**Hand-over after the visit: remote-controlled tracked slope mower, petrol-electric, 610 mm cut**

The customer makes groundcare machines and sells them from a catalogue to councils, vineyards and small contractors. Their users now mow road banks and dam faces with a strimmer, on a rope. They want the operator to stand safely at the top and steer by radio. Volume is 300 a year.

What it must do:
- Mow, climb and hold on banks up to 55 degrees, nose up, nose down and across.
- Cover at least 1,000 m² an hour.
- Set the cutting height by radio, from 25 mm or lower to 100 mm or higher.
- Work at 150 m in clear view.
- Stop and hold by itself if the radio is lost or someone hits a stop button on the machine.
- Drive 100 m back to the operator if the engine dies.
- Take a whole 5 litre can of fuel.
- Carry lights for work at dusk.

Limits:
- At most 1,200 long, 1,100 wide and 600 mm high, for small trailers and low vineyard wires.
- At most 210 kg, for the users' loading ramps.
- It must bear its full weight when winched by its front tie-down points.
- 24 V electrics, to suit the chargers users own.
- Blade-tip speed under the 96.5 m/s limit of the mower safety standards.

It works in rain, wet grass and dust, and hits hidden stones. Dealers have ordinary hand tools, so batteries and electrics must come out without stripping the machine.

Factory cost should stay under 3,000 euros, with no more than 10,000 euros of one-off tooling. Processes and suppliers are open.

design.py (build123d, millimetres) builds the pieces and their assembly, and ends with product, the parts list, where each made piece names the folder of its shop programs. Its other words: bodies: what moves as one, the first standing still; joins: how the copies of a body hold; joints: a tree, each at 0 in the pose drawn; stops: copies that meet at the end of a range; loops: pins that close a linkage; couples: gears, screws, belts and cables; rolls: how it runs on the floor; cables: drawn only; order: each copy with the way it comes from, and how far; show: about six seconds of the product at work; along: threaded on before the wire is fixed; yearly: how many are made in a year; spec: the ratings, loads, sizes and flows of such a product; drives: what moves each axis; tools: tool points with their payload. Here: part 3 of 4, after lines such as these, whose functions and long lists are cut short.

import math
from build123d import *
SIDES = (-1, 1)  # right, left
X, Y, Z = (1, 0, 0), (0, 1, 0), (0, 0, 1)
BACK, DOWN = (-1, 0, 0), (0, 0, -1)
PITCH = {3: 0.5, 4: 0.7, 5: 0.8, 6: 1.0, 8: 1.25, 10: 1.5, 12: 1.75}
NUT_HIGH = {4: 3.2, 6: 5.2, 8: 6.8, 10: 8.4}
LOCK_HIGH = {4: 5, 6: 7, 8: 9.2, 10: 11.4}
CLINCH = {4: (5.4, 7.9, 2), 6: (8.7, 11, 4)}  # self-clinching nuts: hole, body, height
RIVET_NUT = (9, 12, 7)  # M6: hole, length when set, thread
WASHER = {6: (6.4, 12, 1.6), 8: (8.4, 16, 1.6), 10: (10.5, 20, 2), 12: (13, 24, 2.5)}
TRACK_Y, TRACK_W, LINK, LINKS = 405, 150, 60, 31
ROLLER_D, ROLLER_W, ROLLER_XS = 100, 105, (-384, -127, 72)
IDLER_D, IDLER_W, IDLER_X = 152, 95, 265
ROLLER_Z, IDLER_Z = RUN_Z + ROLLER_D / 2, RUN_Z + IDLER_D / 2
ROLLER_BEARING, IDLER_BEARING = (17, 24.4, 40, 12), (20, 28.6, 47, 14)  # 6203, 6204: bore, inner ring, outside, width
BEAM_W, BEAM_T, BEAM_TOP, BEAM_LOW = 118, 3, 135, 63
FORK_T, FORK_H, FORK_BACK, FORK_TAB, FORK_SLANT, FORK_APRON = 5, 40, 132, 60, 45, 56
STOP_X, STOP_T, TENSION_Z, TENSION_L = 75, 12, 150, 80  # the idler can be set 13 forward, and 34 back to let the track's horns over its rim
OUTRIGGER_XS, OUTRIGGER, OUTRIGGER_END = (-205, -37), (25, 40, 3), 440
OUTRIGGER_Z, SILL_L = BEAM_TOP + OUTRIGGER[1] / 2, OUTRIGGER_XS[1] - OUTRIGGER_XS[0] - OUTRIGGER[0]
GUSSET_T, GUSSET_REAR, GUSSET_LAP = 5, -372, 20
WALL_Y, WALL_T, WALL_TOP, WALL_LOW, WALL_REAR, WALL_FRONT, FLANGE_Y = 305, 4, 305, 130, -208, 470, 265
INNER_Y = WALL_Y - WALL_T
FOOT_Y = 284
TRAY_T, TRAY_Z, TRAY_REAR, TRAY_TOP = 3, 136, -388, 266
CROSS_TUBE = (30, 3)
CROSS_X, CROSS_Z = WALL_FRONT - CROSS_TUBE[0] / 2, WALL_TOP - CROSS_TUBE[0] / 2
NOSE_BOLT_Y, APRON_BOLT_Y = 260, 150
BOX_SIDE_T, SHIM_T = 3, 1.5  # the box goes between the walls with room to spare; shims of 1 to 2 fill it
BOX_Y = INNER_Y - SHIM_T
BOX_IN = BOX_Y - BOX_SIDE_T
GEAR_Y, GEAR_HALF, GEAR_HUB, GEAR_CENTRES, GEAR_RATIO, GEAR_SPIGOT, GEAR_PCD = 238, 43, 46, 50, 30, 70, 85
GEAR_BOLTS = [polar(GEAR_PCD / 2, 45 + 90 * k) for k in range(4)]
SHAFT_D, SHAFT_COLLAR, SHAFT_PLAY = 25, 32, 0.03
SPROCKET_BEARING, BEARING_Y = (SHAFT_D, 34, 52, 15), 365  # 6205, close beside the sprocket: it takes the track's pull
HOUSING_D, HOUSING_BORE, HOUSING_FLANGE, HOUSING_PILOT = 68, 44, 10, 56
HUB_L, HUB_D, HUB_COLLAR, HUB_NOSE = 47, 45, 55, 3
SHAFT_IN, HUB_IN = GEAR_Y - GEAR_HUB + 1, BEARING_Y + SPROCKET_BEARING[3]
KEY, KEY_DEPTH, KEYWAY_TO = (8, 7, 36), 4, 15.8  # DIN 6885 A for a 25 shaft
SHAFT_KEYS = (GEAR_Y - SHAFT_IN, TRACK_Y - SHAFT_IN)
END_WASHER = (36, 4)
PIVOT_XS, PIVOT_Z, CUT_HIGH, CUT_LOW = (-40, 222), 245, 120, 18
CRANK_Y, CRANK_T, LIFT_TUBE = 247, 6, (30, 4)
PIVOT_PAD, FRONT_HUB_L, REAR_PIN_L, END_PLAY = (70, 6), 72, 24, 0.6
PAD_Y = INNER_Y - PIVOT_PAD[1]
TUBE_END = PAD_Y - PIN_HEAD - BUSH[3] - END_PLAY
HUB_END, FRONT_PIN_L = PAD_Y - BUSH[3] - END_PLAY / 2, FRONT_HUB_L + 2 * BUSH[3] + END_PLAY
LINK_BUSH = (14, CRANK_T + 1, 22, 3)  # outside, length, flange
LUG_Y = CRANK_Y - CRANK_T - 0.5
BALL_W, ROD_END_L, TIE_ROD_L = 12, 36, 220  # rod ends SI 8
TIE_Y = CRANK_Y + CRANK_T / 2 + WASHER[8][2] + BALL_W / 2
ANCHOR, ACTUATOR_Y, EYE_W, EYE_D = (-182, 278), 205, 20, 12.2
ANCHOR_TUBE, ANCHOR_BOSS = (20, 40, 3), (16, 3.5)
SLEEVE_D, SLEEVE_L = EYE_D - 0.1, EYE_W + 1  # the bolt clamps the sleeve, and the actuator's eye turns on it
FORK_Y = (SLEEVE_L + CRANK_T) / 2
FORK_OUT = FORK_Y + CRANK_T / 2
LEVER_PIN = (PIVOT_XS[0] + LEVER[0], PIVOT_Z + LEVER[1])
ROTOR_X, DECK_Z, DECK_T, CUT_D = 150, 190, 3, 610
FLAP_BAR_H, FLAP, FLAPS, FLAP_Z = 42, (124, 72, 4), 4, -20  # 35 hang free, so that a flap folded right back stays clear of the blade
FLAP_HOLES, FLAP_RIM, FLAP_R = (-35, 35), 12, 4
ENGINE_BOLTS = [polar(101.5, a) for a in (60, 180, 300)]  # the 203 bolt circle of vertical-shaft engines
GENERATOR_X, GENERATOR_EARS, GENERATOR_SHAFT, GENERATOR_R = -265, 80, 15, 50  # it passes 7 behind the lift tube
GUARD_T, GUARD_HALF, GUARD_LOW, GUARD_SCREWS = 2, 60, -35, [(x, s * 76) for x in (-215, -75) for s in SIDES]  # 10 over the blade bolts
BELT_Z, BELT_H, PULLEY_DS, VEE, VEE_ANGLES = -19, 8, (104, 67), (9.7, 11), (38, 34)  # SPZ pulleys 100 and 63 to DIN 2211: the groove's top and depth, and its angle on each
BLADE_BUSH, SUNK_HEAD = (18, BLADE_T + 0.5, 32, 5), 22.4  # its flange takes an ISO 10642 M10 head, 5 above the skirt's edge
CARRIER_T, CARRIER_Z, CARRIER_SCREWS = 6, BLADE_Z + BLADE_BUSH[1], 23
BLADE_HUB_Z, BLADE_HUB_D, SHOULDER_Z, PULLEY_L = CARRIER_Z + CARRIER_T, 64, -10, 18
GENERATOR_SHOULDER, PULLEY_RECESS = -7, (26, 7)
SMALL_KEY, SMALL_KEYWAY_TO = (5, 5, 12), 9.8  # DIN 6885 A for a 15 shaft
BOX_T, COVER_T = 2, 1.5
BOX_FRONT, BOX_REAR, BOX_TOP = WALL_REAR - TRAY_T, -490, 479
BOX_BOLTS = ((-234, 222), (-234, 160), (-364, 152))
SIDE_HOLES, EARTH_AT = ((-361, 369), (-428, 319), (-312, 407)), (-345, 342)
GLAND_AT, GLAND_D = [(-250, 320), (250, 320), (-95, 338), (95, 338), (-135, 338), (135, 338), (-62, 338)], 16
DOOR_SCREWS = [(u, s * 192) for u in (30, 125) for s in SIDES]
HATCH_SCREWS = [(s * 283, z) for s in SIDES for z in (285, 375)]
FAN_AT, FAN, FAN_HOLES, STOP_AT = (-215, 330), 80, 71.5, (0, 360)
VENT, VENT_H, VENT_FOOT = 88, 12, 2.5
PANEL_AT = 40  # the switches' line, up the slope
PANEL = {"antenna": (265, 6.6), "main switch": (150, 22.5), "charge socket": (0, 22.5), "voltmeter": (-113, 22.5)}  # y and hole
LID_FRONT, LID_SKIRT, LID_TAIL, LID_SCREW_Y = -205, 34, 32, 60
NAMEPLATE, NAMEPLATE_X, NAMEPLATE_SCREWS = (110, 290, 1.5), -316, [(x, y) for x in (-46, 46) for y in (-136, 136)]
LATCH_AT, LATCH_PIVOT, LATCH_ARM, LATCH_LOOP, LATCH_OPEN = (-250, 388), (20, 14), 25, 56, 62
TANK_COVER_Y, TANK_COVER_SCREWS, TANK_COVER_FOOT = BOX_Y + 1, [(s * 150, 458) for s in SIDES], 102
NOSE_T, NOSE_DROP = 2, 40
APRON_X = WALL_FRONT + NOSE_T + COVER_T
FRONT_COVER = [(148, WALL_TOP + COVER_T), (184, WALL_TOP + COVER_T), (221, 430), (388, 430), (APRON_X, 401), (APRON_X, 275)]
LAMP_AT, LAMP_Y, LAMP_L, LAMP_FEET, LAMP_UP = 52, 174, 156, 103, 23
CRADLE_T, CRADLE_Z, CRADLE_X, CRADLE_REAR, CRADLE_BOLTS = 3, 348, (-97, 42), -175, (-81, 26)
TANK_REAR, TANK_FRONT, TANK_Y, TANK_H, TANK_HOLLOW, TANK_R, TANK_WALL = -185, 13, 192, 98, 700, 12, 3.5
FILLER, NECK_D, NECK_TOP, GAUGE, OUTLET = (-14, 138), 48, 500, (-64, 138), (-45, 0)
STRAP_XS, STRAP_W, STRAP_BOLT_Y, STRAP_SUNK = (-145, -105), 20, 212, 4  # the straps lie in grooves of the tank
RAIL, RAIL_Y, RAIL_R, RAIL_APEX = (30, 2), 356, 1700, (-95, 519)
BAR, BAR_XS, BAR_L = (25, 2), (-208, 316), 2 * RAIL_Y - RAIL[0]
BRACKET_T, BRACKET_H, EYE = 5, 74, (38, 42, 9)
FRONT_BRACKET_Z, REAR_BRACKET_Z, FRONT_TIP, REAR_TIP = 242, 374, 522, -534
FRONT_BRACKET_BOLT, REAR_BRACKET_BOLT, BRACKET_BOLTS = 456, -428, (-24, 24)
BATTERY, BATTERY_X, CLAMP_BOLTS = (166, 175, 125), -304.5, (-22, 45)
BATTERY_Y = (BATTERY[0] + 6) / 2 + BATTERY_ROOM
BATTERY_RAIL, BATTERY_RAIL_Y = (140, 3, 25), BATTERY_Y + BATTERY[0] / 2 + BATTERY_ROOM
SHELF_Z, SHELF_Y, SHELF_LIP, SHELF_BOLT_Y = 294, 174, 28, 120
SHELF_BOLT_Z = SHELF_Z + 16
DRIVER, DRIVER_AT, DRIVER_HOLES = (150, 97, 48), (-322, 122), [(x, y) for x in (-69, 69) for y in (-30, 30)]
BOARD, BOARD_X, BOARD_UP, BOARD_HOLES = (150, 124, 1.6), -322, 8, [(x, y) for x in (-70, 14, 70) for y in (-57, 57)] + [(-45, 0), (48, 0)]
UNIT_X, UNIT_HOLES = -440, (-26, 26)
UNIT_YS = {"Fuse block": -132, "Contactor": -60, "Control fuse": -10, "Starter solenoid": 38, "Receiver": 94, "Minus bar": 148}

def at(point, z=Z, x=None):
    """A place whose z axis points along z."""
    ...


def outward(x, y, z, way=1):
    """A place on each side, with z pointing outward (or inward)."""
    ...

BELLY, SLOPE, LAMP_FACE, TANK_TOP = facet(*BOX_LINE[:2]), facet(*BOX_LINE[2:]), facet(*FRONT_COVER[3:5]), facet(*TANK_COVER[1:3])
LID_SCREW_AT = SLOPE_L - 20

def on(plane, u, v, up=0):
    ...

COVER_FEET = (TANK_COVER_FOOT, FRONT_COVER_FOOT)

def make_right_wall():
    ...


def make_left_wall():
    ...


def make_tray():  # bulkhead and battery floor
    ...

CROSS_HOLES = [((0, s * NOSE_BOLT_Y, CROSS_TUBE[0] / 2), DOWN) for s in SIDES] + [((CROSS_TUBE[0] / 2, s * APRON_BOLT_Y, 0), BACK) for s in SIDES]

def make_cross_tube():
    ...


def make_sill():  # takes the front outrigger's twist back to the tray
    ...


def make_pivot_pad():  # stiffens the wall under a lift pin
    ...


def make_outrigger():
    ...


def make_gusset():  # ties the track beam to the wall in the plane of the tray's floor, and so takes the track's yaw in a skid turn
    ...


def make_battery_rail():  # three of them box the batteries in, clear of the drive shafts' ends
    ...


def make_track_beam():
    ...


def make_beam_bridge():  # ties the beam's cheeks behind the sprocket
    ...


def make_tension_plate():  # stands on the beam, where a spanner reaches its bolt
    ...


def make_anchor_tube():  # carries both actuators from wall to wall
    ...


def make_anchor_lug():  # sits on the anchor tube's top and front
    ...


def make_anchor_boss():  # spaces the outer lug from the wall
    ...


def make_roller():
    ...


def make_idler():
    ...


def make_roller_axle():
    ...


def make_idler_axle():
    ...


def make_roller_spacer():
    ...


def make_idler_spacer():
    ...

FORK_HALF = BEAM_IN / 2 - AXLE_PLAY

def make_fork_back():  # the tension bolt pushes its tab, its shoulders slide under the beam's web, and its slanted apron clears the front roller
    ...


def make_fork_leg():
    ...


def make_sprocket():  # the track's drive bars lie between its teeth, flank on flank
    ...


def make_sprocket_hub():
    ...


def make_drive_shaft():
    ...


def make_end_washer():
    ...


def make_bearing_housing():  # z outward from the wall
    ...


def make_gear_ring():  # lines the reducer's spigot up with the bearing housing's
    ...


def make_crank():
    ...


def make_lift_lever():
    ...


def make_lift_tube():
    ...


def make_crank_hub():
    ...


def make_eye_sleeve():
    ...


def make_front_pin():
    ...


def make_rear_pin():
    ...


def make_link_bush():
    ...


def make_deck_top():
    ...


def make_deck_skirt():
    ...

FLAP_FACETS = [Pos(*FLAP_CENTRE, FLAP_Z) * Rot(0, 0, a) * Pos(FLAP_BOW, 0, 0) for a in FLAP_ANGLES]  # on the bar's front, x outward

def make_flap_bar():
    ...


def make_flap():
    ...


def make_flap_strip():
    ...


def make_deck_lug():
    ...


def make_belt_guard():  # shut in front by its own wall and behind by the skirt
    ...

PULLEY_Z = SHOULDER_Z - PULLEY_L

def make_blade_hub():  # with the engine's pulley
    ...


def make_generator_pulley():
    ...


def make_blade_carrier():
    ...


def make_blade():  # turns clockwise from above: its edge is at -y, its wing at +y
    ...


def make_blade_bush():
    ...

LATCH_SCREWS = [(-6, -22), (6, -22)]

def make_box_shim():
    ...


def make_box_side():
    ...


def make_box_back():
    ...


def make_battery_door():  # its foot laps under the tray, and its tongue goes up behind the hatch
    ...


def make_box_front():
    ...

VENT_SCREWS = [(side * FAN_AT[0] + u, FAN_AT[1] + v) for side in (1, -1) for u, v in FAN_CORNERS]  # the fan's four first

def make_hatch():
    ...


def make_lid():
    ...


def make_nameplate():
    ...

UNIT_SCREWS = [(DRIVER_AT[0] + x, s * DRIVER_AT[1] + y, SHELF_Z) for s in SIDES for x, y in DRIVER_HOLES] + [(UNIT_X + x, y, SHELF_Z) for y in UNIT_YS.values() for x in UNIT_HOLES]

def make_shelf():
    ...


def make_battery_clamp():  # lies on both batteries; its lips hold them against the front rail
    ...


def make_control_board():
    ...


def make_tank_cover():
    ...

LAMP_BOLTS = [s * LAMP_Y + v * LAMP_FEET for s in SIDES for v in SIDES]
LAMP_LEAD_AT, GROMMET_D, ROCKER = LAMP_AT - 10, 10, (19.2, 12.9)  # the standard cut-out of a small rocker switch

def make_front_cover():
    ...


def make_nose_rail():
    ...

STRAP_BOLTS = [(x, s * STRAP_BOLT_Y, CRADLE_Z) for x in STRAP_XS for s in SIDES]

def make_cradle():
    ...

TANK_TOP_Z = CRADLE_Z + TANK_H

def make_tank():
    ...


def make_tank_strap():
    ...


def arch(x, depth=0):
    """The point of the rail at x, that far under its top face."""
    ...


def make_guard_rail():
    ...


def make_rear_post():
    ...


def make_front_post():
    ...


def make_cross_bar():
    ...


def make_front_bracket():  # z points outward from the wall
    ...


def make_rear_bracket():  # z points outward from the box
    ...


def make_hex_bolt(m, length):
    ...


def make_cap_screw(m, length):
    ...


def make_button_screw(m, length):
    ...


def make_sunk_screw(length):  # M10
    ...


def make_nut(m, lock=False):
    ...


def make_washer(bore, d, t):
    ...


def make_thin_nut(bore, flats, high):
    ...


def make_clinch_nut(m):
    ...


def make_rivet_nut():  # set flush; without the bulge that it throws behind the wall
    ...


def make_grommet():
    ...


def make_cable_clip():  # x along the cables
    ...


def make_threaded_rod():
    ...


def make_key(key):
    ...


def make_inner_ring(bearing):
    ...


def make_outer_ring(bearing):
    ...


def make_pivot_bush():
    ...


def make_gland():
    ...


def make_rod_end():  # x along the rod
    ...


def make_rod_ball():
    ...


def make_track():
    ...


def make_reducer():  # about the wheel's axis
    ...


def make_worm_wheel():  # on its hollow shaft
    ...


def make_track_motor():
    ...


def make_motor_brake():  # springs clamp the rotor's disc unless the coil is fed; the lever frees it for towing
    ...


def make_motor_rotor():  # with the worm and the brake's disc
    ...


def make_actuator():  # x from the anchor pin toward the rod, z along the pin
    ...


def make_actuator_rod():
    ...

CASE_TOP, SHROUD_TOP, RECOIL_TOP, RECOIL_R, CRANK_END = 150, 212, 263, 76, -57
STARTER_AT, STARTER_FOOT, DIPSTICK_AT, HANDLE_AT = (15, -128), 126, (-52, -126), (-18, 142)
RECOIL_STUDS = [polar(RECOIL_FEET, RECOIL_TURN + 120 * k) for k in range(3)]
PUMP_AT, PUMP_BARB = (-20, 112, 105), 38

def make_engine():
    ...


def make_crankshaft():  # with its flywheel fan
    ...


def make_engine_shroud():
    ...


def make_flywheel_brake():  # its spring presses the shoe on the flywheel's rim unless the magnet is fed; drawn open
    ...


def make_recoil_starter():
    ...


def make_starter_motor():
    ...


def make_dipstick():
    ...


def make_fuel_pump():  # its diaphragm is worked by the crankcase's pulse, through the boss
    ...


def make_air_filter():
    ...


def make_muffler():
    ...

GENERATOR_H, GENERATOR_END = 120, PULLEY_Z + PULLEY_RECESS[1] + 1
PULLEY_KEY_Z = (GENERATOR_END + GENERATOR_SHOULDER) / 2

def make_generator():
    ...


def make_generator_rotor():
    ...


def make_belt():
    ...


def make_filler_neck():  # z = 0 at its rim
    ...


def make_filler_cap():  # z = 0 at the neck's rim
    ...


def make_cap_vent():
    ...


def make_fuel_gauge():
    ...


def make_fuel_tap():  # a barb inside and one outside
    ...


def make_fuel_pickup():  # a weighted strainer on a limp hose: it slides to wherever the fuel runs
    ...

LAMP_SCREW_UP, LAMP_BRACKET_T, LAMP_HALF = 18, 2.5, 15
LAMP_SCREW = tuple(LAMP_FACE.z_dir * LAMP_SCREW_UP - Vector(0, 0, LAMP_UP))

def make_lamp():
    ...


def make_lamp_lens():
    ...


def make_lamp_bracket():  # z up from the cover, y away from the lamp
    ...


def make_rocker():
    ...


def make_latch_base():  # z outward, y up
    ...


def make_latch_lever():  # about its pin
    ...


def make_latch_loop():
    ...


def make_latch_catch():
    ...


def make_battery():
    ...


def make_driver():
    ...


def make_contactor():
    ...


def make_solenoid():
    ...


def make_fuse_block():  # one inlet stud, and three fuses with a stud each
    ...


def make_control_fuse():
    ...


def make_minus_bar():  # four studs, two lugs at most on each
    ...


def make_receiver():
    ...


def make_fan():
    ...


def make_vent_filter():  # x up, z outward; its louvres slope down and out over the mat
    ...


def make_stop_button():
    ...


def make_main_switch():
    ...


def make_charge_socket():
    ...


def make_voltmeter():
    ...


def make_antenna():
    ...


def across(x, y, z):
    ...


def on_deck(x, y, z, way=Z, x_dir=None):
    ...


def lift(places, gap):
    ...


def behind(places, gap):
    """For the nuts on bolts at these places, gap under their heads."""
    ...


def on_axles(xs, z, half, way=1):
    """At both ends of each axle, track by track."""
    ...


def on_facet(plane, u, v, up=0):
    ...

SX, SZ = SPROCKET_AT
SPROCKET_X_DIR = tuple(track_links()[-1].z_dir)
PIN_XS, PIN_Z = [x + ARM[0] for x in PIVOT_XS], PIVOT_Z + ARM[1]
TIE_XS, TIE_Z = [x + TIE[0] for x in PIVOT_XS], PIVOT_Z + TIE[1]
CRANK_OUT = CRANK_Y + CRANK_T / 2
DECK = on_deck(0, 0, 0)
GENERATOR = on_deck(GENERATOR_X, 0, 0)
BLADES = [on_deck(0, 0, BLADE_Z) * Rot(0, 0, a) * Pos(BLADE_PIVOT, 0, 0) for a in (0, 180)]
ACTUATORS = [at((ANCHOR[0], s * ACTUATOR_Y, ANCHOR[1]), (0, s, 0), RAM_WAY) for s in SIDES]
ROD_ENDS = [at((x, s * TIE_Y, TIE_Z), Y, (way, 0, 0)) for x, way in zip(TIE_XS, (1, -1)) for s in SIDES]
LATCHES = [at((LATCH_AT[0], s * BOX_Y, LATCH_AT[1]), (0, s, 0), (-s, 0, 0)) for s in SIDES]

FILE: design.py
LATCH_LEVERS = [place * Pos(0, *LATCH_PIVOT) * Rot(-LATCH_OPEN, 0, 0) for place in LATCHES]
LAMPS = [Location(Vector(on(LAMP_FACE, LAMP_AT, s * LAMP_Y)) + Vector(0, 0, LAMP_UP)) for s in SIDES]
LAMP_BRACKETS = [on_facet(LAMP_FACE, LAMP_AT, s * LAMP_Y + e * LAMP_L / 2) * Rot(0, 0, 90 - 90 * e) for s in SIDES for e in SIDES]
LAMP_FOOT_BOLTS = [on_facet(LAMP_FACE, LAMP_AT, y, LAMP_BRACKET_T) for y in LAMP_BOLTS]
GEAR_MOTORS = across(SX, GEAR_Y, SZ)
BOX_BOLT_PLACES = [p for x, z in BOX_BOLTS for p in outward(x, WALL_Y, z)]
FRONT_GUARD_BOLTS = [p for v in BRACKET_BOLTS for p in outward(FRONT_BRACKET_BOLT, WALL_Y + BRACKET_T, FRONT_BRACKET_Z + v)]
REAR_GUARD_BOLTS = [p for v in BRACKET_BOLTS for p in outward(REAR_BRACKET_BOLT, BOX_Y + BRACKET_T, REAR_BRACKET_Z + v)]
CRADLE_BOLT_PLACES = [at((x, s * FOOT_Y, WALL_TOP - WALL_T), DOWN) for x in CRADLE_BOLTS for s in SIDES]
LINK_BOLTS = [p for x in PIN_XS for p in outward(x, CRANK_OUT, PIN_Z)]
TIE_BOLTS = [p for x in TIE_XS for p in outward(x, TIE_Y + BALL_W / 2, TIE_Z)]
HATCH_BOLTS = [at((BOX_REAR - COVER_T, y, z), BACK) for y, z in HATCH_SCREWS + [(s * SHELF_BOLT_Y, SHELF_BOLT_Z) for s in SIDES]]
SHELF_BOLTS = [at((BOX_FRONT, s * SHELF_BOLT_Y, SHELF_BOLT_Z), X) for s in SIDES]
DOOR_BOLTS = [on_facet(BELLY, u, v, COVER_T) for u, v in DOOR_SCREWS]
LID_SCREWS = [on_facet(SLOPE, LID_SCREW_AT, s * LID_SCREW_Y, COVER_T) for s in SIDES]
COVER_SCREWS = [at((BOX_FRONT - BOX_T, y, z), BACK) for y, z in TANK_COVER_SCREWS]
VENT_BOLTS = [at((BOX_REAR - COVER_T - VENT_FOOT, y, z), BACK) for y, z in VENT_SCREWS]
NAMEPLATE_BOLTS = [Location((NAMEPLATE_X + x, y, BOX_TOP + COVER_T + NAMEPLATE[2])) for x, y in NAMEPLATE_SCREWS]
GLANDS = [at((BOX_FRONT, y, z), X) for y, z in GLAND_AT]
PANEL_PLACES = {name: on_facet(SLOPE, PANEL_AT, y) for name, (y, _) in PANEL.items()}
STOP_BUTTON = at((BOX_REAR - COVER_T, *STOP_AT), BACK)
EARTH = outward(EARTH_AT[0] + 8, BOX_Y, EARTH_AT[1])
BOARD_Z = SHELF_Z - BOX_T + BOARD_UP + 2
FLAP_BOLTS = [DECK * p * at((FLAP[2] + GUARD_T, y, 0), X) for p in FLAP_FACETS for y in FLAP_HOLES]
BELT_GUARD_BOLTS = [on_deck(x, y, -DECK_T - GUARD_T, DOWN) for x, y in GUARD_SCREWS]
FOOT_BOLTS = [p for x in COVER_FEET for p in across(x, FOOT_Y, WALL_TOP + COVER_T)]
STRAP_BOLT_PLACES = [Location((x, y, z + COVER_T)) for x, y, z in STRAP_BOLTS]
UNIT_SCREW_PLACES = [Location((x, y, z + 3)) for x, y, z in UNIT_SCREWS]
LATCH_SCREW_PLACES = [p * Pos(u, v, 1.5) for p in LATCHES for u, v in LATCH_SCREWS]
BATTERY_SCREWS = [at((BATTERY_X + x, 0, TRAY_Z - TRAY_T), DOWN) for x in CLAMP_BOLTS]
BATTERY_RAILS = across(BATTERY_X + 10, BATTERY_RAIL_Y + BATTERY_RAIL[1] / 2, TRAY_Z) + [at((BATTERY_X + (BATTERY[1] + BATTERY_RAIL[1]) / 2, 0, TRAY_Z), Z, Y)]
PICKUP_AT = (*FILLER, CRADLE_Z + TANK_WALL)
CLINCH_NUTS = (behind(HATCH_BOLTS + LID_SCREWS, COVER_T + BOX_T) + behind(SHELF_BOLTS, 2 * BOX_T) + behind(COVER_SCREWS, BOX_T + COVER_T)
               + behind(FOOT_BOLTS, COVER_T + WALL_T) + behind(STRAP_BOLT_PLACES, COVER_T + CRADLE_T) + behind(BELT_GUARD_BOLTS, GUARD_T + DECK_T)
               + behind(DOOR_BOLTS, COVER_T + BOX_T) + behind(BATTERY_SCREWS, TRAY_T + BATTERY[2] + BOX_T))
CLIP_AT = [(0, y, CRADLE_Z - CRADLE_T) for y in (-97, -137)] + [(x, -215, FRONT_COVER[2][1] - COVER_T) for x in (290, 360)]

if __name__ == "__main__":
    beam, bridge, outrigger, plate, lug, boss = make_track_beam(), make_beam_bridge(), make_outrigger(), make_tension_plate(), make_anchor_lug(), make_anchor_boss()
    roller, idler, roller_axle, idler_axle, roller_spacer, idler_spacer = make_roller(), make_idler(), make_roller_axle(), make_idler_axle(), make_roller_spacer(), make_idler_spacer()
    roller_inner, roller_outer, idler_inner, idler_outer = (make(b) for b in (ROLLER_BEARING, IDLER_BEARING) for make in (make_inner_ring, make_outer_ring))
    fork_back, fork_leg, gusset, battery_rail = make_fork_back(), make_fork_leg(), make_gusset(), make_battery_rail()
    housing, sprocket_inner, sprocket_outer, brake = make_bearing_housing(), make_inner_ring(SPROCKET_BEARING), make_outer_ring(SPROCKET_BEARING), make_motor_brake()
    sprocket, sprocket_hub, drive_shaft, end_washer, gear_ring = make_sprocket(), make_sprocket_hub(), make_drive_shaft(), make_end_washer(), make_gear_ring()
    track, reducer, worm_wheel, motor, motor_rotor, key = make_track(), make_reducer(), make_worm_wheel(), make_track_motor(), make_motor_rotor(), make_key(KEY)
    crank, lever, crank_hub, front_pin, rear_pin, pivot_bush, link_bush = make_crank(), make_lift_lever(), make_crank_hub(), make_front_pin(), make_rear_pin(), make_pivot_bush(), make_link_bush()
    actuator, ram, rod_end, rod_ball, tie_rod = make_actuator(), make_actuator_rod(), make_rod_end(), make_rod_ball(), make_threaded_rod()
    deck_lug, flap, flap_strip, blade, blade_bush, blade_bolt = make_deck_lug(), make_flap(), make_flap_strip(), make_blade(), make_blade_bush(), make_sunk_screw(30)
    box_side, strap, rail, front_post, rear_post, bar = make_box_side(), make_tank_strap(), make_guard_rail(), make_front_post(), make_rear_post(), make_cross_bar()
    front_bracket, rear_bracket, lamp, lens, lamp_bracket = make_front_bracket(), make_rear_bracket(), make_lamp(), make_lamp_lens(), make_lamp_bracket()
    latch_base, latch_lever, latch_loop, latch_catch = make_latch_base(), make_latch_lever(), make_latch_loop(), make_latch_catch()

    battery, driver, gland, vent, standoff = make_battery(), make_driver(), make_gland(), make_vent_filter(), make_washer(3, 4.2, BOARD_UP + 2)
    sill, pad, sleeve, shim, rivet_nut, grommet, clip = make_sill(), make_pivot_pad(), make_eye_sleeve(), make_box_shim(), make_rivet_nut(), make_grommet(), make_cable_clip()
    clinch = {m: make_clinch_nut(m) for m in CLINCH}
    gland_nut, panel_nut = make_thin_nut(GLAND_D, 20, 5), make_thin_nut(22, 27, 5)
    bolt = {size: make_hex_bolt(*size) for size in ((6, 10), (6, 16), (8, 20), (8, 30), (8, 45), (8, 130), (10, 20), (10, 25), (10, 30), (10, 35), (10, TENSION_L), (12, 25))}
    cap = {size: make_cap_screw(*size) for size in ((4, 8), (4, 12), (4, 40), (6, 12), (6, 140), (8, 45), (12, 30))}
    button = {size: make_button_screw(*size) for size in ((3, 6), (4, 8), (6, 10))}
    nut, lock, washer = {m: make_nut(m) for m in NUT_HIGH}, {m: make_nut(m, True) for m in LOCK_HIGH}, {m: make_washer(*sizes) for m, sizes in WASHER.items()}
    here = Location()
    assembly = Compound(children=[
        here * make_right_wall(),  # Right wall-1
        here * make_left_wall(),  # Left wall-1
        here * make_tray(),  # Tray-1
        Location((CROSS_X, 0, CROSS_Z)) * make_cross_tube(),  # Cross tube-1
        *[at(Vector(CROSS_X, 0, CROSS_Z) + place, tuple(-Vector(way))) * rivet_nut for place, way in CROSS_HOLES],  # Rivet nut
        *[Location((x, s * WALL_Y, OUTRIGGER_Z), (0, 0, 90 - 90 * s)) * outrigger for x in OUTRIGGER_XS for s in SIDES],  # Outrigger
        *[p * sill for p in across(OUTRIGGER_XS[0] + OUTRIGGER[0] / 2, WALL_Y + CROSS_TUBE[0] / 2, OUTRIGGER_Z)],  # Sill
        *[p * Rot(90 - 90 * s, 0, 0) * gusset for s, p in zip(SIDES, across(0, WALL_Y, BEAM_TOP + GUSSET_T / 2))],  # Gusset
        *[p * pad for x in PIVOT_XS for p in outward(x, PAD_Y, PIVOT_Z)],  # Pivot pad
        *[p * battery_rail for p in BATTERY_RAILS],  # Battery rail
        *[p * beam for p in across(0, TRACK_Y, 0)],  # Track beam
        *[p * bridge for p in across(0, TRACK_Y, 0)],  # Beam bridge
        *[p * plate for p in across(STOP_X, TRACK_Y, TENSION_Z)],  # Tension plate
        Location((WALL_REAR + ANCHOR_TUBE[0] / 2, 0, TRAY_TOP - ANCHOR_TUBE[1] / 2)) * make_anchor_tube(),  # Anchor tube-1
        *[p * lug for e in SIDES for p in across(ANCHOR[0], ACTUATOR_Y + e * FORK_Y, ANCHOR[1])],  # Anchor lug
        *[p * boss for p in outward(ANCHOR[0], INNER_Y, ANCHOR[1], -1)],  # Anchor boss

        *[at((x, s * TRACK_Y, ROLLER_Z), Y) * roller for s in SIDES for x in ROLLER_XS],  # Roller
        *[at((x, s * TRACK_Y, ROLLER_Z), Y) * roller_axle for s in SIDES for x in ROLLER_XS],  # Roller axle
        *[p * roller_inner for p in on_axles(ROLLER_XS, ROLLER_Z, ROLLER_W / 2, -1)],  # Roller inner ring
        *[p * roller_outer for p in on_axles(ROLLER_XS, ROLLER_Z, ROLLER_W / 2, -1)],  # Roller outer ring
        *[p * roller_spacer for p in on_axles(ROLLER_XS, ROLLER_Z, ROLLER_W / 2)],  # Roller spacer
        *[p * bolt[10, 20] for p in on_axles(ROLLER_XS, ROLLER_Z, BEAM_W / 2)],  # Roller bolt
        *[at((IDLER_X, s * TRACK_Y, IDLER_Z), Y) * idler for s in SIDES],  # Idler
        *[at((IDLER_X, s * TRACK_Y, IDLER_Z), Y) * idler_axle for s in SIDES],  # Idler axle
        *[p * idler_inner for p in on_axles([IDLER_X], IDLER_Z, IDLER_W / 2, -1)],  # Idler inner ring
        *[p * idler_outer for p in on_axles([IDLER_X], IDLER_Z, IDLER_W / 2, -1)],  # Idler outer ring
        *[p * idler_spacer for p in on_axles([IDLER_X], IDLER_Z, IDLER_W / 2)],  # Idler spacer
        *[p * washer[12] for p in on_axles([IDLER_X], IDLER_Z, BEAM_W / 2)],  # Idler washer
        *[p * bolt[12, 25] for p in on_axles([IDLER_X], IDLER_Z, BEAM_W / 2 + WASHER[12][2])],  # Idler bolt
        *[p * fork_back for p in across(IDLER_X, TRACK_Y, IDLER_Z)],  # Fork back
        *[p * Pos(0, e * (FORK_HALF - FORK_T / 2), 0) * fork_leg for p in across(IDLER_X, TRACK_Y, IDLER_Z) for e in SIDES],  # Fork leg
        *[at((IDLER_X - FORK_BACK - TENSION_L, s * TRACK_Y, TENSION_Z), BACK) * bolt[10, TENSION_L] for s in SIDES],  # Tension bolt
        *[at((STOP_X, s * TRACK_Y, TENSION_Z), BACK) * nut[10] for s in SIDES],  # Tension nut
        *[p * track for p in across(0, TRACK_Y, 0)],  # Track

        *[p * reducer for p in GEAR_MOTORS],  # Reducer
        *[p * worm_wheel for p in outward(SX, GEAR_Y, SZ)],  # Worm wheel
        *[p * Pos(-GEAR_CENTRES, 0, 0) * motor for p in GEAR_MOTORS],  # Track motor
        *[p * Pos(-GEAR_CENTRES, 0, 0) * motor_rotor for p in GEAR_MOTORS],  # Motor rotor
        *[p * Pos(-GEAR_CENTRES, 0, 0) * brake for p in GEAR_MOTORS],  # Motor brake
        *[p * gear_ring for p in outward(SX, BOX_IN, SZ, -1)],  # Gear ring
        *[p * housing for p in outward(SX, WALL_Y, SZ)],  # Bearing housing
        *[p * cap[8, 45] for u, v in GEAR_BOLTS for p in outward(SX + u, WALL_Y + HOUSING_FLANGE, SZ + v)],  # Reducer screw
        *[p * sprocket_inner for p in outward(SX, BEARING_Y, SZ)],  # Sprocket inner ring
        *[p * sprocket_outer for p in outward(SX, BEARING_Y, SZ)],  # Sprocket outer ring
        *[p * drive_shaft for p in outward(SX, SHAFT_IN, SZ)],  # Drive shaft
        *[p * Pos(SHAFT_D / 2 - KEY_DEPTH, 0, z) * key for z in SHAFT_KEYS for p in outward(SX, SHAFT_IN, SZ)],  # Shaft key
        *[p * sprocket_hub for p in outward(SX, HUB_IN, SZ)],  # Sprocket hub
        *[at((SX, s * TRACK_Y, SZ), Y, SPROCKET_X_DIR) * sprocket for s in SIDES],  # Sprocket
        *[p * end_washer for p in outward(SX, SHAFT_IN - 1, SZ, -1) + outward(SX, HUB_IN + HUB_L, SZ)],  # End washer
        *[p * bolt[10, 25] for p in lift(outward(SX, SHAFT_IN - 1, SZ, -1) + outward(SX, HUB_IN + HUB_L, SZ), END_WASHER[1])],  # End bolt

        at((PIVOT_XS[0], 0, PIVOT_Z), Y) * make_lift_tube(),  # Lift tube-1
        *[p * crank for x in PIVOT_XS for p in across(x, CRANK_Y, PIVOT_Z)],  # Crank
        *[p * lever for e in SIDES for p in across(PIVOT_XS[0], ACTUATOR_Y + e * FORK_Y, PIVOT_Z)],  # Lift lever
        *[p * crank_hub for p in outward(PIVOT_XS[1], HUB_END - FRONT_HUB_L / 2, PIVOT_Z)],  # Crank hub
        *[p * pivot_bush for p in outward(PIVOT_XS[0], TUBE_END, PIVOT_Z, -1) + outward(PIVOT_XS[1], HUB_END, PIVOT_Z, -1) + outward(PIVOT_XS[1], HUB_END - FRONT_HUB_L, PIVOT_Z)],  # Pivot bush
        *[p * rear_pin for p in outward(PIVOT_XS[0], PAD_Y, PIVOT_Z)],  # Rear pin
        *[p * front_pin for p in outward(PIVOT_XS[1], PAD_Y, PIVOT_Z)],  # Front pin
        *[p * cap[12, 30] for x in PIVOT_XS for p in outward(x, WALL_Y + WASHER[12][2], PIVOT_Z)],  # Pivot screw
        *[p * washer[12] for x in PIVOT_XS for p in outward(x, WALL_Y, PIVOT_Z)],  # Pivot washer
        *[p * rod_end for p in ROD_ENDS],  # Rod end
        *[p * rod_ball for p in ROD_ENDS],  # Rod ball
        *[at(((sum(TIE_XS) + TIE_ROD_L) / 2, s * TIE_Y, TIE_Z), X) * tie_rod for s in SIDES],  # Tie rod
        *[p * at((ROD_END_L, 0, 0), X) * nut[8] for p in ROD_ENDS],  # Tie lock nut
        *[p * bolt[8, 30] for p in TIE_BOLTS],  # Tie bolt
        *[p * washer[8] for p in behind(TIE_BOLTS, BALL_W)],  # Tie washer
        *[p * lock[8] for p in behind(TIE_BOLTS, BALL_W + WASHER[8][2] + CRANK_T)],  # Tie nut
        *[p * actuator for p in ACTUATORS],  # Actuator
        *[p * ram for p in ACTUATORS],  # Actuator rod
        *[p * sleeve for x, z in (LEVER_PIN, ANCHOR) for p in outward(x, ACTUATOR_Y - SLEEVE_L / 2, z)],  # Eye sleeve
        *[p * bolt[8, 130] for p in outward(ANCHOR[0], ACTUATOR_Y - FORK_OUT, ANCHOR[1], -1)],  # Anchor bolt
        *[p * lock[8] for p in outward(ANCHOR[0], WALL_Y, ANCHOR[1])],  # Anchor nut
        *[p * bolt[8, 45] for p in outward(LEVER_PIN[0], ACTUATOR_Y - FORK_OUT, LEVER_PIN[1], -1)],  # Lever bolt
        *[p * lock[8] for p in outward(LEVER_PIN[0], ACTUATOR_Y + FORK_OUT, LEVER_PIN[1])],  # Lever nut
        *[p * bolt[10, 30] for p in LINK_BOLTS],  # Link bolt
        *[p * link_bush for p in lift(LINK_BOLTS, -CRANK_T - LINK_BUSH[1])],  # Link bush
        *[p * lock[10] for p in behind(LINK_BOLTS, CRANK_T + LINK_BUSH[1] + LINK_BUSH[3])],  # Link nut

        DECK * make_deck_top(),  # Deck top-1
        on_deck(0, 0, -DECK_T) * make_deck_skirt(),  # Deck skirt-1
        DECK * make_flap_bar(),  # Flap bar-1
        *[p * deck_lug for x in PIN_XS for p in across(x, LUG_Y, PIN_Z)],  # Deck lug
        *[DECK * p * flap for p in FLAP_FACETS],  # Flap
        *[DECK * p * Pos(FLAP[2], 0, 0) * flap_strip for p in FLAP_FACETS],  # Flap strip
        *[p * bolt[6, 16] for p in FLAP_BOLTS],  # Flap bolt
        *[p * lock[6] for p in behind(FLAP_BOLTS, GUARD_T + FLAP[2] + DECK_T)],  # Flap nut
        DECK * make_engine(),  # Engine-1
        DECK * make_crankshaft(),  # Crankshaft-1
        DECK * make_engine_shroud(),  # Engine shroud-1
        DECK * make_flywheel_brake(),  # Flywheel brake-1
        DECK * make_recoil_starter(),  # Recoil starter-1
        *[on_deck(x, y, SHROUD_TOP + 7) * nut[6] for x, y in RECOIL_STUDS],  # Recoil nut
        DECK * make_starter_motor(),  # Starter motor-1
        on_deck(*DIPSTICK_AT, 0) * make_dipstick(),  # Dipstick-1
        on_deck(*PUMP_AT) * make_fuel_pump(),  # Fuel pump-1
        DECK * make_air_filter(),  # Air filter-1
        DECK * make_muffler(),  # Muffler-1
        *[on_deck(x, y, -DECK_T, DOWN) * bolt[8, 20] for x, y in ENGINE_BOLTS],  # Engine bolt
        GENERATOR * make_generator(),  # Generator-1
        GENERATOR * make_generator_rotor(),  # Generator rotor-1
        *[on_deck(GENERATOR_X, s * GENERATOR_EARS, -DECK_T, DOWN) * washer[8] for s in SIDES],  # Generator washer
        *[on_deck(GENERATOR_X, s * GENERATOR_EARS, -DECK_T - WASHER[8][2], DOWN) * bolt[8, 20] for s in SIDES],  # Generator bolt
        on_deck(GENERATOR_X + GENERATOR_SHAFT / 2 - 3, 0, PULLEY_KEY_Z) * make_key(SMALL_KEY),  # Pulley key-1
        on_deck(GENERATOR_X, 0, PULLEY_Z) * make_generator_pulley(),  # Generator pulley-1
        on_deck(GENERATOR_X, 0, PULLEY_Z + PULLEY_RECESS[1], DOWN) * make_washer(8.4, 23, 4),  # Pulley washer-1
        on_deck(GENERATOR_X, 0, PULLEY_Z + PULLEY_RECESS[1] - 4, DOWN) * bolt[8, 20],  # Pulley bolt-1
        on_deck(0, 0, BELT_Z) * make_belt(),  # Belt-1
        DECK * make_belt_guard(),  # Belt guard-1
        *[p * bolt[6, 10] for p in BELT_GUARD_BOLTS],  # Belt guard bolt
        on_deck(SHAFT_D / 2 - KEY_DEPTH, 0, CRANK_END + 24) * key,  # Crank key-1
        on_deck(0, 0, BLADE_HUB_Z) * make_blade_hub(),  # Blade hub-1
        on_deck(0, 0, CARRIER_Z) * make_blade_carrier(),  # Blade carrier-1
        on_deck(0, 0, CARRIER_Z, DOWN) * bolt[10, 35],  # Rotor bolt-1
        *[on_deck(0, s * CARRIER_SCREWS, CARRIER_Z, DOWN) * bolt[8, 20] for s in SIDES],  # Carrier bolt
        *[p * blade for p in BLADES],  # Blade
        *[p * blade_bush for p in BLADES],  # Blade bush
        *[p * blade_bolt for p in behind(BLADES, BLADE_BUSH[3])],  # Blade bolt
        *[p * lock[10] for p in lift(BLADES, BLADE_BUSH[1] + CARRIER_T)],  # Blade nut

        *[p * box_side for p in across(0, BOX_Y - BOX_SIDE_T / 2, 0)],  # Box side
        *[p * shim for p in across(0, BOX_Y + SHIM_T / 2, 0)],  # Box shim
        here * make_box_back(),  # Box back-1
        here * make_box_front(),  # Box front-1
        *[p * bolt[8, 20] for p in BOX_BOLT_PLACES],  # Box bolt
        *[p * lock[8] for p in behind(BOX_BOLT_PLACES, WALL_Y - BOX_IN)],  # Box nut
        *[p * bolt[8, 30] for p in behind(EARTH, BOX_SIDE_T)],  # Earth stud
        *[p * washer[8] for gap in (0, WASHER[8][2] + NUT_HIGH[8]) for p in lift(EARTH, gap)],  # Earth washer
        *[p * nut[8] for gap in (WASHER[8][2], 2 * WASHER[8][2] + NUT_HIGH[8]) for p in lift(EARTH, gap)],  # Earth nut
        here * make_hatch(),  # Hatch-1
        *[p * button[6, 10] for p in HATCH_BOLTS],  # Hatch screw
        here * make_battery_door(),  # Battery door-1
        *[p * button[6, 10] for p in DOOR_BOLTS],  # Door screw
        *[p * clinch[6] for p in CLINCH_NUTS],  # Clinch nut
        *[p * clinch[4] for p in behind(LATCH_SCREW_PLACES, 1.5 + BOX_SIDE_T) + behind(UNIT_SCREW_PLACES, 3 + BOX_T)],  # Small clinch nut
        here * make_lid(),  # Lid-1
        *[p * button[6, 10] for p in LID_SCREWS],  # Lid screw
        Location((NAMEPLATE_X, 0, BOX_TOP + COVER_T)) * make_nameplate(),  # Nameplate-1
        *[p * button[4, 8] for p in NAMEPLATE_BOLTS],  # Nameplate screw
        *[p * lock[4] for p in behind(NAMEPLATE_BOLTS, COVER_T + NAMEPLATE[2])],  # Nameplate nut
        *[p * latch_base for p in LATCHES],  # Latch
        *[p * latch_lever for p in LATCH_LEVERS],  # Latch lever
        *[p * Pos(0, -LATCH_ARM, -1) * Rot(LATCH_OPEN - 12, 0, 0) * latch_loop for p in LATCH_LEVERS],  # Latch loop
        *[p * latch_catch for p in lift(LATCHES, 2 * COVER_T)],  # Latch catch
        *[p * button[4, 8] for p in LATCH_SCREW_PLACES],  # Latch screw

        *[p * Rot(0, 0, 90) * battery for p in across(BATTERY_X, BATTERY_Y, TRAY_Z)],  # Battery
        Location((BATTERY_X, 0, TRAY_Z + BATTERY[2])) * make_battery_clamp(),  # Battery clamp-1
        *[p * cap[6, 140] for p in BATTERY_SCREWS],  # Battery screw
        here * make_shelf(),  # Shelf-1
        *[p * bolt[6, 10] for p in SHELF_BOLTS],  # Shelf bolt
        *[p * driver for p in across(*DRIVER_AT, SHELF_Z)],  # Motor driver
        Location((UNIT_X, UNIT_YS["Fuse block"], SHELF_Z)) * make_fuse_block(),  # Fuse block-1
        Location((UNIT_X, UNIT_YS["Contactor"], SHELF_Z)) * make_contactor(),  # Contactor-1
        Location((UNIT_X, UNIT_YS["Control fuse"], SHELF_Z)) * make_control_fuse(),  # Control fuse-1
        Location((UNIT_X, UNIT_YS["Starter solenoid"], SHELF_Z)) * make_solenoid(),  # Starter solenoid-1
        Location((UNIT_X, UNIT_YS["Receiver"], SHELF_Z)) * make_receiver(),  # Receiver-1
        Location((UNIT_X, UNIT_YS["Minus bar"], SHELF_Z)) * make_minus_bar(),  # Minus bar-1
        *[p * cap[4, 8] for p in UNIT_SCREW_PLACES],  # Unit screw
        *[Location((BOARD_X + x, y, SHELF_Z - BOX_T)) * standoff for x, y in BOARD_HOLES],  # Standoff
        Location((BOARD_X, 0, BOARD_Z)) * make_control_board(),  # Control board-1
        *[Location((BOARD_X + x, y, BOARD_Z + BOARD[2])) * button[3, 6] for x, y in BOARD_HOLES],  # Board screw
        at((BOX_REAR, *FAN_AT), X) * make_fan(),  # Fan-1
        *[at((BOX_REAR - COVER_T, side * FAN_AT[0], FAN_AT[1]), BACK, Z) * vent for side in (1, -1)],  # Vent filter
        *[p * cap[4, 40] for p in VENT_BOLTS[:4]],  # Fan screw
        *[p * cap[4, 12] for p in VENT_BOLTS[4:]],  # Vent screw
        *[p * lock[4] for p in behind(VENT_BOLTS[:4], VENT_FOOT + COVER_T + 25) + behind(VENT_BOLTS[4:], VENT_FOOT + COVER_T)],  # Vent nut
        STOP_BUTTON * make_stop_button(),  # Stop button-1
        PANEL_PLACES["main switch"] * make_main_switch(),  # Main switch-1
        PANEL_PLACES["charge socket"] * make_charge_socket(),  # Charge socket-1
        PANEL_PLACES["voltmeter"] * make_voltmeter(),  # Voltmeter-1
        *[p * panel_nut for p in behind([STOP_BUTTON], COVER_T) + behind([PANEL_PLACES[name] for name in ("main switch", "charge socket", "voltmeter")], BOX_T)],  # Panel nut
        PANEL_PLACES["antenna"] * make_antenna(),  # Antenna-1
        *[p * nut[6] for p in behind([PANEL_PLACES["antenna"]], BOX_T)],  # Antenna nut
        *[p * gland for p in GLANDS],  # Gland
        *[p * gland_nut for p in behind(GLANDS, BOX_T)],  # Gland nut
        *[at(p, DOWN) * clip for p in CLIP_AT],  # Cable clip

        here * make_cradle(),  # Cradle-1
        *[p * bolt[8, 20] for p in CRADLE_BOLT_PLACES],  # Cradle bolt
        *[p * lock[8] for p in behind(CRADLE_BOLT_PLACES, WALL_T + CRADLE_T)],  # Cradle nut
        here * make_tank(),  # Tank-1
        *[Location((x, 0, 0)) * strap for x in STRAP_XS],  # Tank strap
        *[p * bolt[6, 10] for p in STRAP_BOLT_PLACES],  # Strap bolt
        Location((*FILLER, NECK_TOP)) * make_filler_neck(),  # Filler neck-1
        Location((*FILLER, NECK_TOP)) * make_filler_cap(),  # Filler cap-1
        Location((*FILLER, NECK_TOP)) * make_cap_vent(),  # Cap vent-1
        Location((*GAUGE, TANK_TOP_Z)) * make_fuel_gauge(),  # Fuel gauge-1
        Location((*OUTLET, CRADLE_Z)) * make_fuel_tap(),  # Fuel tap-1
        Location(PICKUP_AT) * make_fuel_pickup(),  # Fuel pickup-1
        here * make_tank_cover(),  # Tank cover-1
        *[p * bolt[6, 10] for p in COVER_SCREWS],  # Cover screw
        here * make_front_cover(),  # Front cover-1
        *[p * bolt[6, 10] for p in FOOT_BOLTS],  # Foot bolt
        here * make_nose_rail(),  # Nose rail-1
        *[p * bolt[6, 16] for p in across(CROSS_X, NOSE_BOLT_Y, WALL_TOP + NOSE_T)],  # Nose bolt
        *[at((APRON_X, s * APRON_BOLT_Y, CROSS_Z), X) * bolt[6, 16] for s in SIDES],  # Apron bolt
        *[p * lamp for p in LAMPS],  # Lamp
        *[p * lens for p in LAMPS],  # Lamp lens
        *[p * lamp_bracket for p in LAMP_BRACKETS],  # Lamp bracket
        *[p * at((0, LAMP_BRACKET_T, LAMP_SCREW_UP), Y) * cap[6, 12] for p in LAMP_BRACKETS],  # Lamp screw
        *[p * bolt[6, 16] for p in LAMP_FOOT_BOLTS],  # Lamp bolt
        *[p * lock[6] for p in behind(LAMP_FOOT_BOLTS, LAMP_BRACKET_T + COVER_T)],  # Lamp nut
        on_facet(LAMP_FACE, LAMP_AT, 0) * Rot(0, 0, 90) * make_rocker(),  # Lamp switch-1
        *[on_facet(LAMP_FACE, LAMP_LEAD_AT, s * LAMP_Y) * grommet for s in SIDES],  # Grommet

        *[p * rail for p in across(0, RAIL_Y, 0)],  # Guard rail
        *[p * rear_post for p in across(0, RAIL_Y, 0)],  # Rear post
        *[p * front_post for p in across(0, RAIL_Y, 0)],  # Front post
        *[at((x, RAIL[0] / 2 - RAIL_Y, arch(x, RAIL[0] / 2)[1]), Y) * bar for x in BAR_XS],  # Cross bar
        *[p * rear_bracket for p in outward(0, BOX_Y, REAR_BRACKET_Z)],  # Rear bracket
        *[p * front_bracket for p in outward(0, WALL_Y, FRONT_BRACKET_Z)],  # Front bracket
        *[p * bolt[8, 20] for p in FRONT_GUARD_BOLTS + REAR_GUARD_BOLTS],  # Guard bolt
        *[p * lock[8] for p in behind(FRONT_GUARD_BOLTS, BRACKET_T + WALL_T) + behind(REAR_GUARD_BOLTS, BRACKET_T + BOX_SIDE_T)],  # Guard nut
    ])


# ---------------------------------------------------------------- the product

def made(material, finish, *names):
    return {name: {"folder": name.lower().replace(" ", "_"), "material": material, "finish": finish} for name in names}


def standard(size, *names, finish="zinc steel"):
    return {name: {"bought": size, "finish": finish} for name in names}


def unit(name, material, finish, grams, threads=()):
    return {"bought": name, "material": material, "finish": finish, "grams": grams, **({"threads": list(threads)} if threads else {})}


def thread(d, start, way, length, male=False, pitch=None):
    return {"male": male, "d": d, "pitch": pitch or PITCH[d], "from": list(start), "to": [a + b * length for a, b in zip(start, way)]}


BLACK, RED, ZINC, DARK = "black paint", "#e00c10 paint", "zinc steel", "#1b1c20 plastic"
S235, S355, DC01 = "mild steel S235", "structural steel S355", "steel DC01"
ENGINE = "single-cylinder petrol motor 224 cc, vertical shaft, 4.5 kW, with governor sealed at 2900 rpm unloaded, spring-applied flywheel brake 8 N m (magnet 24 V 1 A), pulse fuel pump, fuel cock, 24 V starter and recoil start"  # a four-stroke engine
GEAR_MOTOR = "brushless motor 24 V 700 W 2000 rpm with Hall sensors and spring-applied brake 3 N m (coil 24 V 10 W), on a worm reducer size 50, 30:1"
ALTERNATOR = "generator 24 V 1500 W with regulator"
LINEAR = "linear actuator 24 V 60 W, 1500 N, stroke 50, 8 mm/s, with self-locking lead screw, limit switches and overload cut-off"  # whichever of the two lags at a stroke's end switches itself off
LIGHT, LATCH, CAP, JOINT = "LED light bar 24 V 18 W with brackets", "toggle latch", "vented fuel cap M48x4, spill-proof at any tilt", "rod end SI 8"
PANEL_THREAD = [thread(22, (0, 0, 0), DOWN, 14, True, 1.5)]

pieces = {
    **made(S355, BLACK, "Deck top", "Blade carrier", "Sprocket"),
    **made(S235, BLACK, "Right wall", "Left wall", "Track beam", "Beam bridge", "Tray", "Cross tube", "Outrigger", "Sill", "Gusset", "Pivot pad", "Battery rail", "Tension plate", "Anchor tube", "Anchor lug", "Anchor boss", "Fork back", "Fork leg", "Sprocket hub", "Lift tube", "Crank", "Lift lever", "Crank hub", "Deck skirt", "Flap bar",
           "Deck lug", "Flap strip", "Belt guard", "Cradle", "Guard rail", "Rear post", "Front post", "Cross bar", "Rear bracket", "Front bracket"),
    **made(S235, RED, "Box side"),
    **made(DC01, RED, "Box back", "Box front", "Hatch", "Battery door", "Lid", "Tank cover", "Front cover", "Nose rail"),
    **made(DC01, BLACK, "Tank strap"),
    **made(DC01, "#141c30 paint", "Nameplate"),
    **made(DC01, ZINC, "Shelf", "Battery clamp", "Box shim"),
    **made(S235, ZINC, "End washer"),
    **made("steel C45", ZINC, "Roller axle", "Idler axle", "Drive shaft", "Front pin", "Rear pin", "Eye sleeve", "Blade hub"),
    **made("free-cutting steel 11SMnPb30", ZINC, "Roller spacer", "Idler spacer", "Generator pulley"),
    **made("alloy steel 42CrMo4", ZINC, "Blade bush"),
    **made("phosphor bronze", "bronze", "Link bush"),
    **made("aluminium 6061-T6", "aluminium", "Gear ring"),
    **made("aluminium 6061-T6", BLACK, "Bearing housing"),

    **made("wear steel 450 HB", "blackened steel", "Blade"),
    **made("PA6", "#e2b007 plastic", "Roller"),
    **made("PA6", DARK, "Idler"),
    **made("rubber NR", "black rubber", "Flap"),
    **made("HDPE", DARK, "Tank"),
    **made("FR4", "green plastic", "Control board"),
    **standard("ISO4017 M6x10", "Belt guard bolt", "Strap bolt", "Cover screw", "Foot bolt", "Shelf bolt"),
    **standard("ISO4017 M6x16", "Flap bolt", "Nose bolt", "Apron bolt", "Lamp bolt"),
    **standard("ISO4017 M8x20", "Engine bolt", "Generator bolt", "Pulley bolt", "Carrier bolt", "Box bolt", "Cradle bolt"),
    **standard("ISO4017 M8x20", "Guard bolt", finish="blackened steel"),
    **standard("ISO4017 M8x30", "Tie bolt", "Earth stud"),
    **standard("ISO4017 M8x45", "Lever bolt"),
    **standard("ISO4017 M8x130", "Anchor bolt"),
    **standard("ISO4017 M10x20", "Roller bolt", finish="blackened steel"),
    **standard("ISO4017 M10x25", "End bolt"),
    **standard("ISO10642 M10x30", "Blade bolt"),
    **standard("ISO4017 M10x30", "Link bolt"),
    **standard("ISO4017 M10x35", "Rotor bolt"),
    **standard(f"ISO4017 M10x{TENSION_L}", "Tension bolt"),
    **standard("ISO4017 M12x25", "Idler bolt"),
    **standard("ISO4762 M4x8", "Unit screw"),
    **standard("ISO4762 M4x12", "Vent screw"),
    **standard("ISO4762 M4x40", "Fan screw"),
    **standard("ISO4762 M6x12", "Lamp screw"),
    **standard("ISO4762 M6x140", "Battery screw"),
    **standard("ISO4762 M8x45", "Reducer screw"),
    **standard("ISO4762 M12x30", "Pivot screw", finish="blackened steel"),
    **standard("ISO7380 M3x6", "Board screw"),
    **standard("ISO7380 M4x8", "Latch screw", "Nameplate screw"),
    **standard("ISO7380 M6x10", "Hatch screw", "Door screw", "Lid screw"),
    **standard("ISO4032 M6", "Antenna nut", "Recoil nut"),
    **standard("ISO4032 M8", "Tie lock nut", "Earth nut"),
    **standard("ISO4032 M10", "Tension nut"),
    **standard("ISO10511 M4", "Vent nut", "Nameplate nut"),
    **standard("ISO7040 M6", "Lamp nut", "Flap nut"),
    **standard("ISO7040 M8", "Tie nut", "Lever nut", "Box nut", "Cradle nut", "Guard nut"),
    **standard("ISO7040 M8", "Anchor nut", finish="brass"),
    **standard("ISO7040 M10", "Link nut", "Blade nut"),
    **standard("ISO7089 M8", "Tie washer", "Generator washer", "Earth washer"),
    **standard("ISO7089 M12", "Pivot washer", finish="blackened steel"),
    **standard("ISO7089 M12", "Idler washer"),
    **standard(f"ROD M8x{TIE_ROD_L}", "Tie rod"),
    **standard("CLINCH M6", "Clinch nut"),
    **standard("CLINCH M4", "Small clinch nut"),
    **standard("STANDOFF M3x10", "Standoff"),
    **standard("GLAND M16", "Gland", finish=DARK),
    **standard("SWITCH rocker", "Lamp switch", finish="#8a1418 plastic"),
    **{f"{wheel} {ring} ring": unit(f"ball bearing {size}-2RS", "bearing steel 100Cr6", "steel", grams)
       for wheel, size, masses in (("Roller", 6203, (20, 45)), ("Idler", 6204, (32, 74)), ("Sprocket", 6205, (42, 86))) for ring, grams in zip(("inner", "outer"), masses)},
    "Rivet nut": unit("blind rivet nut M6, knurled, flush head", "steel", ZINC, 3, [thread(6, (0, 0, RIVET_NUT[2] - RIVET_NUT[1]), DOWN, RIVET_NUT[2])]),
    "Grommet": unit("cable grommet for a 10 hole", "rubber EPDM", "black rubber", 0.5),
    "Cable clip": unit("self-adhesive tie mount 19 x 19 with its cable tie", "PA6", DARK, 1),
    "Pulley washer": unit("heavy washer DIN 6340 M8", "steel", ZINC, 11),
    "Shaft key": unit("key DIN 6885 A 8x7x36", "steel", "steel", 15),
    "Crank key": unit("key DIN 6885 A 8x7x36", "steel", "steel", 15),
    "Pulley key": unit("key DIN 6885 A 5x5x12", "steel", "steel", 3),
    "Pivot bush": unit("flanged polymer plain bush 20x23x16.5", "acetal (POM)", DARK, 3),
    "Gland nut": unit("gland lock nut M16x1.5", "PA6", DARK, 1, [thread(GLAND_D, (0, 0, 0), Z, 5, pitch=1.5)]),
    "Panel nut": unit("panel nut M22x1.5", "PA6", DARK, 2, [thread(22, (0, 0, 0), Z, 5, pitch=1.5)]),
    "Rod end": unit(JOINT, "steel", "blackened steel", 34, [thread(8, (ROD_END_L, 0, 0), BACK, 18)]),
    "Rod ball": unit(JOINT, "steel", "steel", 10),
    "Track": unit("rubber track 150 x 60 x 31 with steel cords, drive bars and sprocket pockets", "rubber NR", "#24262b rubber", 11000),
    "Belt": unit("cogged V-belt XPZ 787", "rubber CR", "black rubber", 55),
    "Reducer": unit(GEAR_MOTOR, "aluminium A380", "#8e969e paint", 2200, [thread(8, (u, s * GEAR_HALF, v), (0, -s, 0), 15) for s in SIDES for u, v in GEAR_BOLTS]),
    "Worm wheel": unit(GEAR_MOTOR, "phosphor bronze", "bronze", 1100),
    "Track motor": unit(GEAR_MOTOR, "aluminium A380", BLACK, 3400),
    "Motor rotor": unit(GEAR_MOTOR, "steel", "steel", 2000),
    "Motor brake": unit(GEAR_MOTOR, "steel", BLACK, 600),
    "Actuator": unit(LINEAR, "aluminium 6063-T6", "#2a2b2f paint", 850),
    "Actuator rod": unit(LINEAR, "stainless steel 304", "stainless steel", 150),
    "Engine": unit(ENGINE, "aluminium A380", "aluminium", 7200, [thread(8, (x, y, 0), Z, 24) for x, y in ENGINE_BOLTS]),
    "Crankshaft": unit(ENGINE, "steel", "blackened steel", 4600, [thread(10, (0, 0, CRANK_END), Z, 32)]),
    "Engine shroud": unit(ENGINE, "PA6-GF30", DARK, 600),
    "Flywheel brake": unit(ENGINE, "steel", BLACK, 350),
    "Recoil starter": unit(ENGINE, "PA6-GF30", "#26272c plastic", 600, [thread(6, (x, y, SHROUD_TOP + 7), Z, 9, True) for x, y in RECOIL_STUDS]),
    "Starter motor": unit(ENGINE, "steel", BLACK, 1300),
    "Dipstick": unit(ENGINE, "PA6", DARK, 60),
    "Fuel pump": unit(ENGINE, "PA6-GF30", DARK, 70),
    "Air filter": unit(ENGINE, "PP", DARK, 450),
    "Muffler": unit(ENGINE, "steel", BLACK, 1100),
    "Generator": unit(ALTERNATOR, "aluminium A380", "#303236 paint", 2700, [thread(8, (0, s * GENERATOR_EARS, 0), Z, 14) for s in SIDES]),
    "Generator rotor": unit(ALTERNATOR, "steel", "steel", 1800, [thread(8, (0, 0, GENERATOR_END), Z, 18)]),
    "Battery": unit("lead-acid battery 12 V 24 Ah", "ABS", "#34363a plastic", 7500),
    "Motor driver": unit("brushless motor driver 24 V, 40 A rated, 80 A peak", "aluminium 6063-T6", "aluminium", 550),
    "Contactor": unit("DC contactor 150 A, coil 24 V 5 W", "PBT-GF30", DARK, 250),
    "Fuse block": unit("fuse block with bolt-down fuses 125 A, 80 A and 15 A", "PBT-GF30", DARK, 160),
    "Control fuse": unit("fuse 15 A in its holder", "PBT-GF30", DARK, 30),
    "Minus bar": unit("bus bar 150 A with four M8 studs", "PBT-GF30", DARK, 110),
    "Starter solenoid": unit("starter solenoid 150 A, coil 24 V", "steel", "brass", 170),
    "Receiver": unit("radio receiver 2.4 GHz, 6 channels, 5 V", "ABS", DARK, 25),
    "Fan": unit("fan 80 mm 24 V 2 W", "PBT-GF30", DARK, 80),
    "Vent filter": unit("louvred filter cover IP54 for an 80 mm fan", "ABS", DARK, 35),
    "Stop button": unit("emergency stop button 22 mm, latching, 10 A", "PA6", "red plastic", 50, PANEL_THREAD),
    "Main switch": unit("battery main switch 150 A", "PA6", DARK, 90, PANEL_THREAD),
    "Charge socket": unit("charge socket 24 V 10 A", "zinc", DARK, 30, PANEL_THREAD),
    "Voltmeter": unit("panel voltmeter for a 22 mm hole, 6 to 100 V", "PC", DARK, 35, PANEL_THREAD),
    "Antenna": unit("stub antenna 2.4 GHz", "TPU", DARK, 12, [thread(6, (0, 0, 0), DOWN, 10, True)]),
    "Filler neck": unit("spin-weld filler neck M48x4", "HDPE", DARK, 30, [thread(NECK_D, (0, 0, 0), DOWN, 22, True, 4)]),
    "Filler cap": unit(CAP, "PA6", "#77787c plastic", 60, [thread(NECK_D, (0, 0, 0), DOWN, 20, pitch=4)]),
    "Cap vent": unit(CAP, "PA6", "#d8c39a plastic", 3),
    "Fuel gauge": unit("float fuel gauge on a spin-weld base", "HDPE", "#55565a plastic", 30),
    "Fuel tap": unit("spin-weld fuel outlet with two barbs", "HDPE", DARK, 15),
    "Fuel pickup": unit("weighted fuel pickup with strainer", "brass C360", "brass", 40),
    "Lamp": unit(LIGHT, "aluminium 6063-T6", "#2e2c30 paint", 300, [thread(6, (LAMP_SCREW[0], s * LAMP_L / 2, LAMP_SCREW[2]), (0, -s, 0), 12) for s in SIDES]),
    "Lamp lens": unit(LIGHT, "PC", "clear", 25),
    "Lamp bracket": unit("light bar bracket", "steel", BLACK, 20),
    "Latch": unit(LATCH, "steel", "blackened steel", 30),
    "Latch lever": unit(LATCH, "steel", "blackened steel", 35),
    "Latch loop": unit(LATCH, "steel", "steel", 14),
    "Latch catch": unit("weld-on catch for a toggle latch", S235, RED, 10),
}


def n(name, *numbers):
    return [f"{name}-{k}" for k in numbers or (1,)]


def upto(name, count):
    return n(name, *range(1, count + 1))


HANDS = (("right", 1, -1), ("left", 2, 1))  # name, copy number, side
ENGINE_PARTS = [c for name in ("Engine", "Engine shroud", "Flywheel brake", "Recoil starter", "Starter motor", "Dipstick", "Fuel pump", "Air filter", "Muffler") for c in n(name)]
SHELF_NUTS, SLOPE_NUTS, FRONT_NUTS, COVER_NUTS, CLAMP_NUTS = (n("Clinch nut", first, first + 1) for first in (5, 7, 9, 11, 29))
BACK_NUTS, WALL_NUTS, CRADLE_NUTS, DECK_NUTS, DOOR_NUTS = (n("Clinch nut", *range(first, first + 4)) for first in (1, 13, 17, 21, 25))
LATCH_NUTS, UNIT_NUTS = upto("Small clinch nut", 4), upto("Small clinch nut", 4 + len(UNIT_SCREWS))[4:]
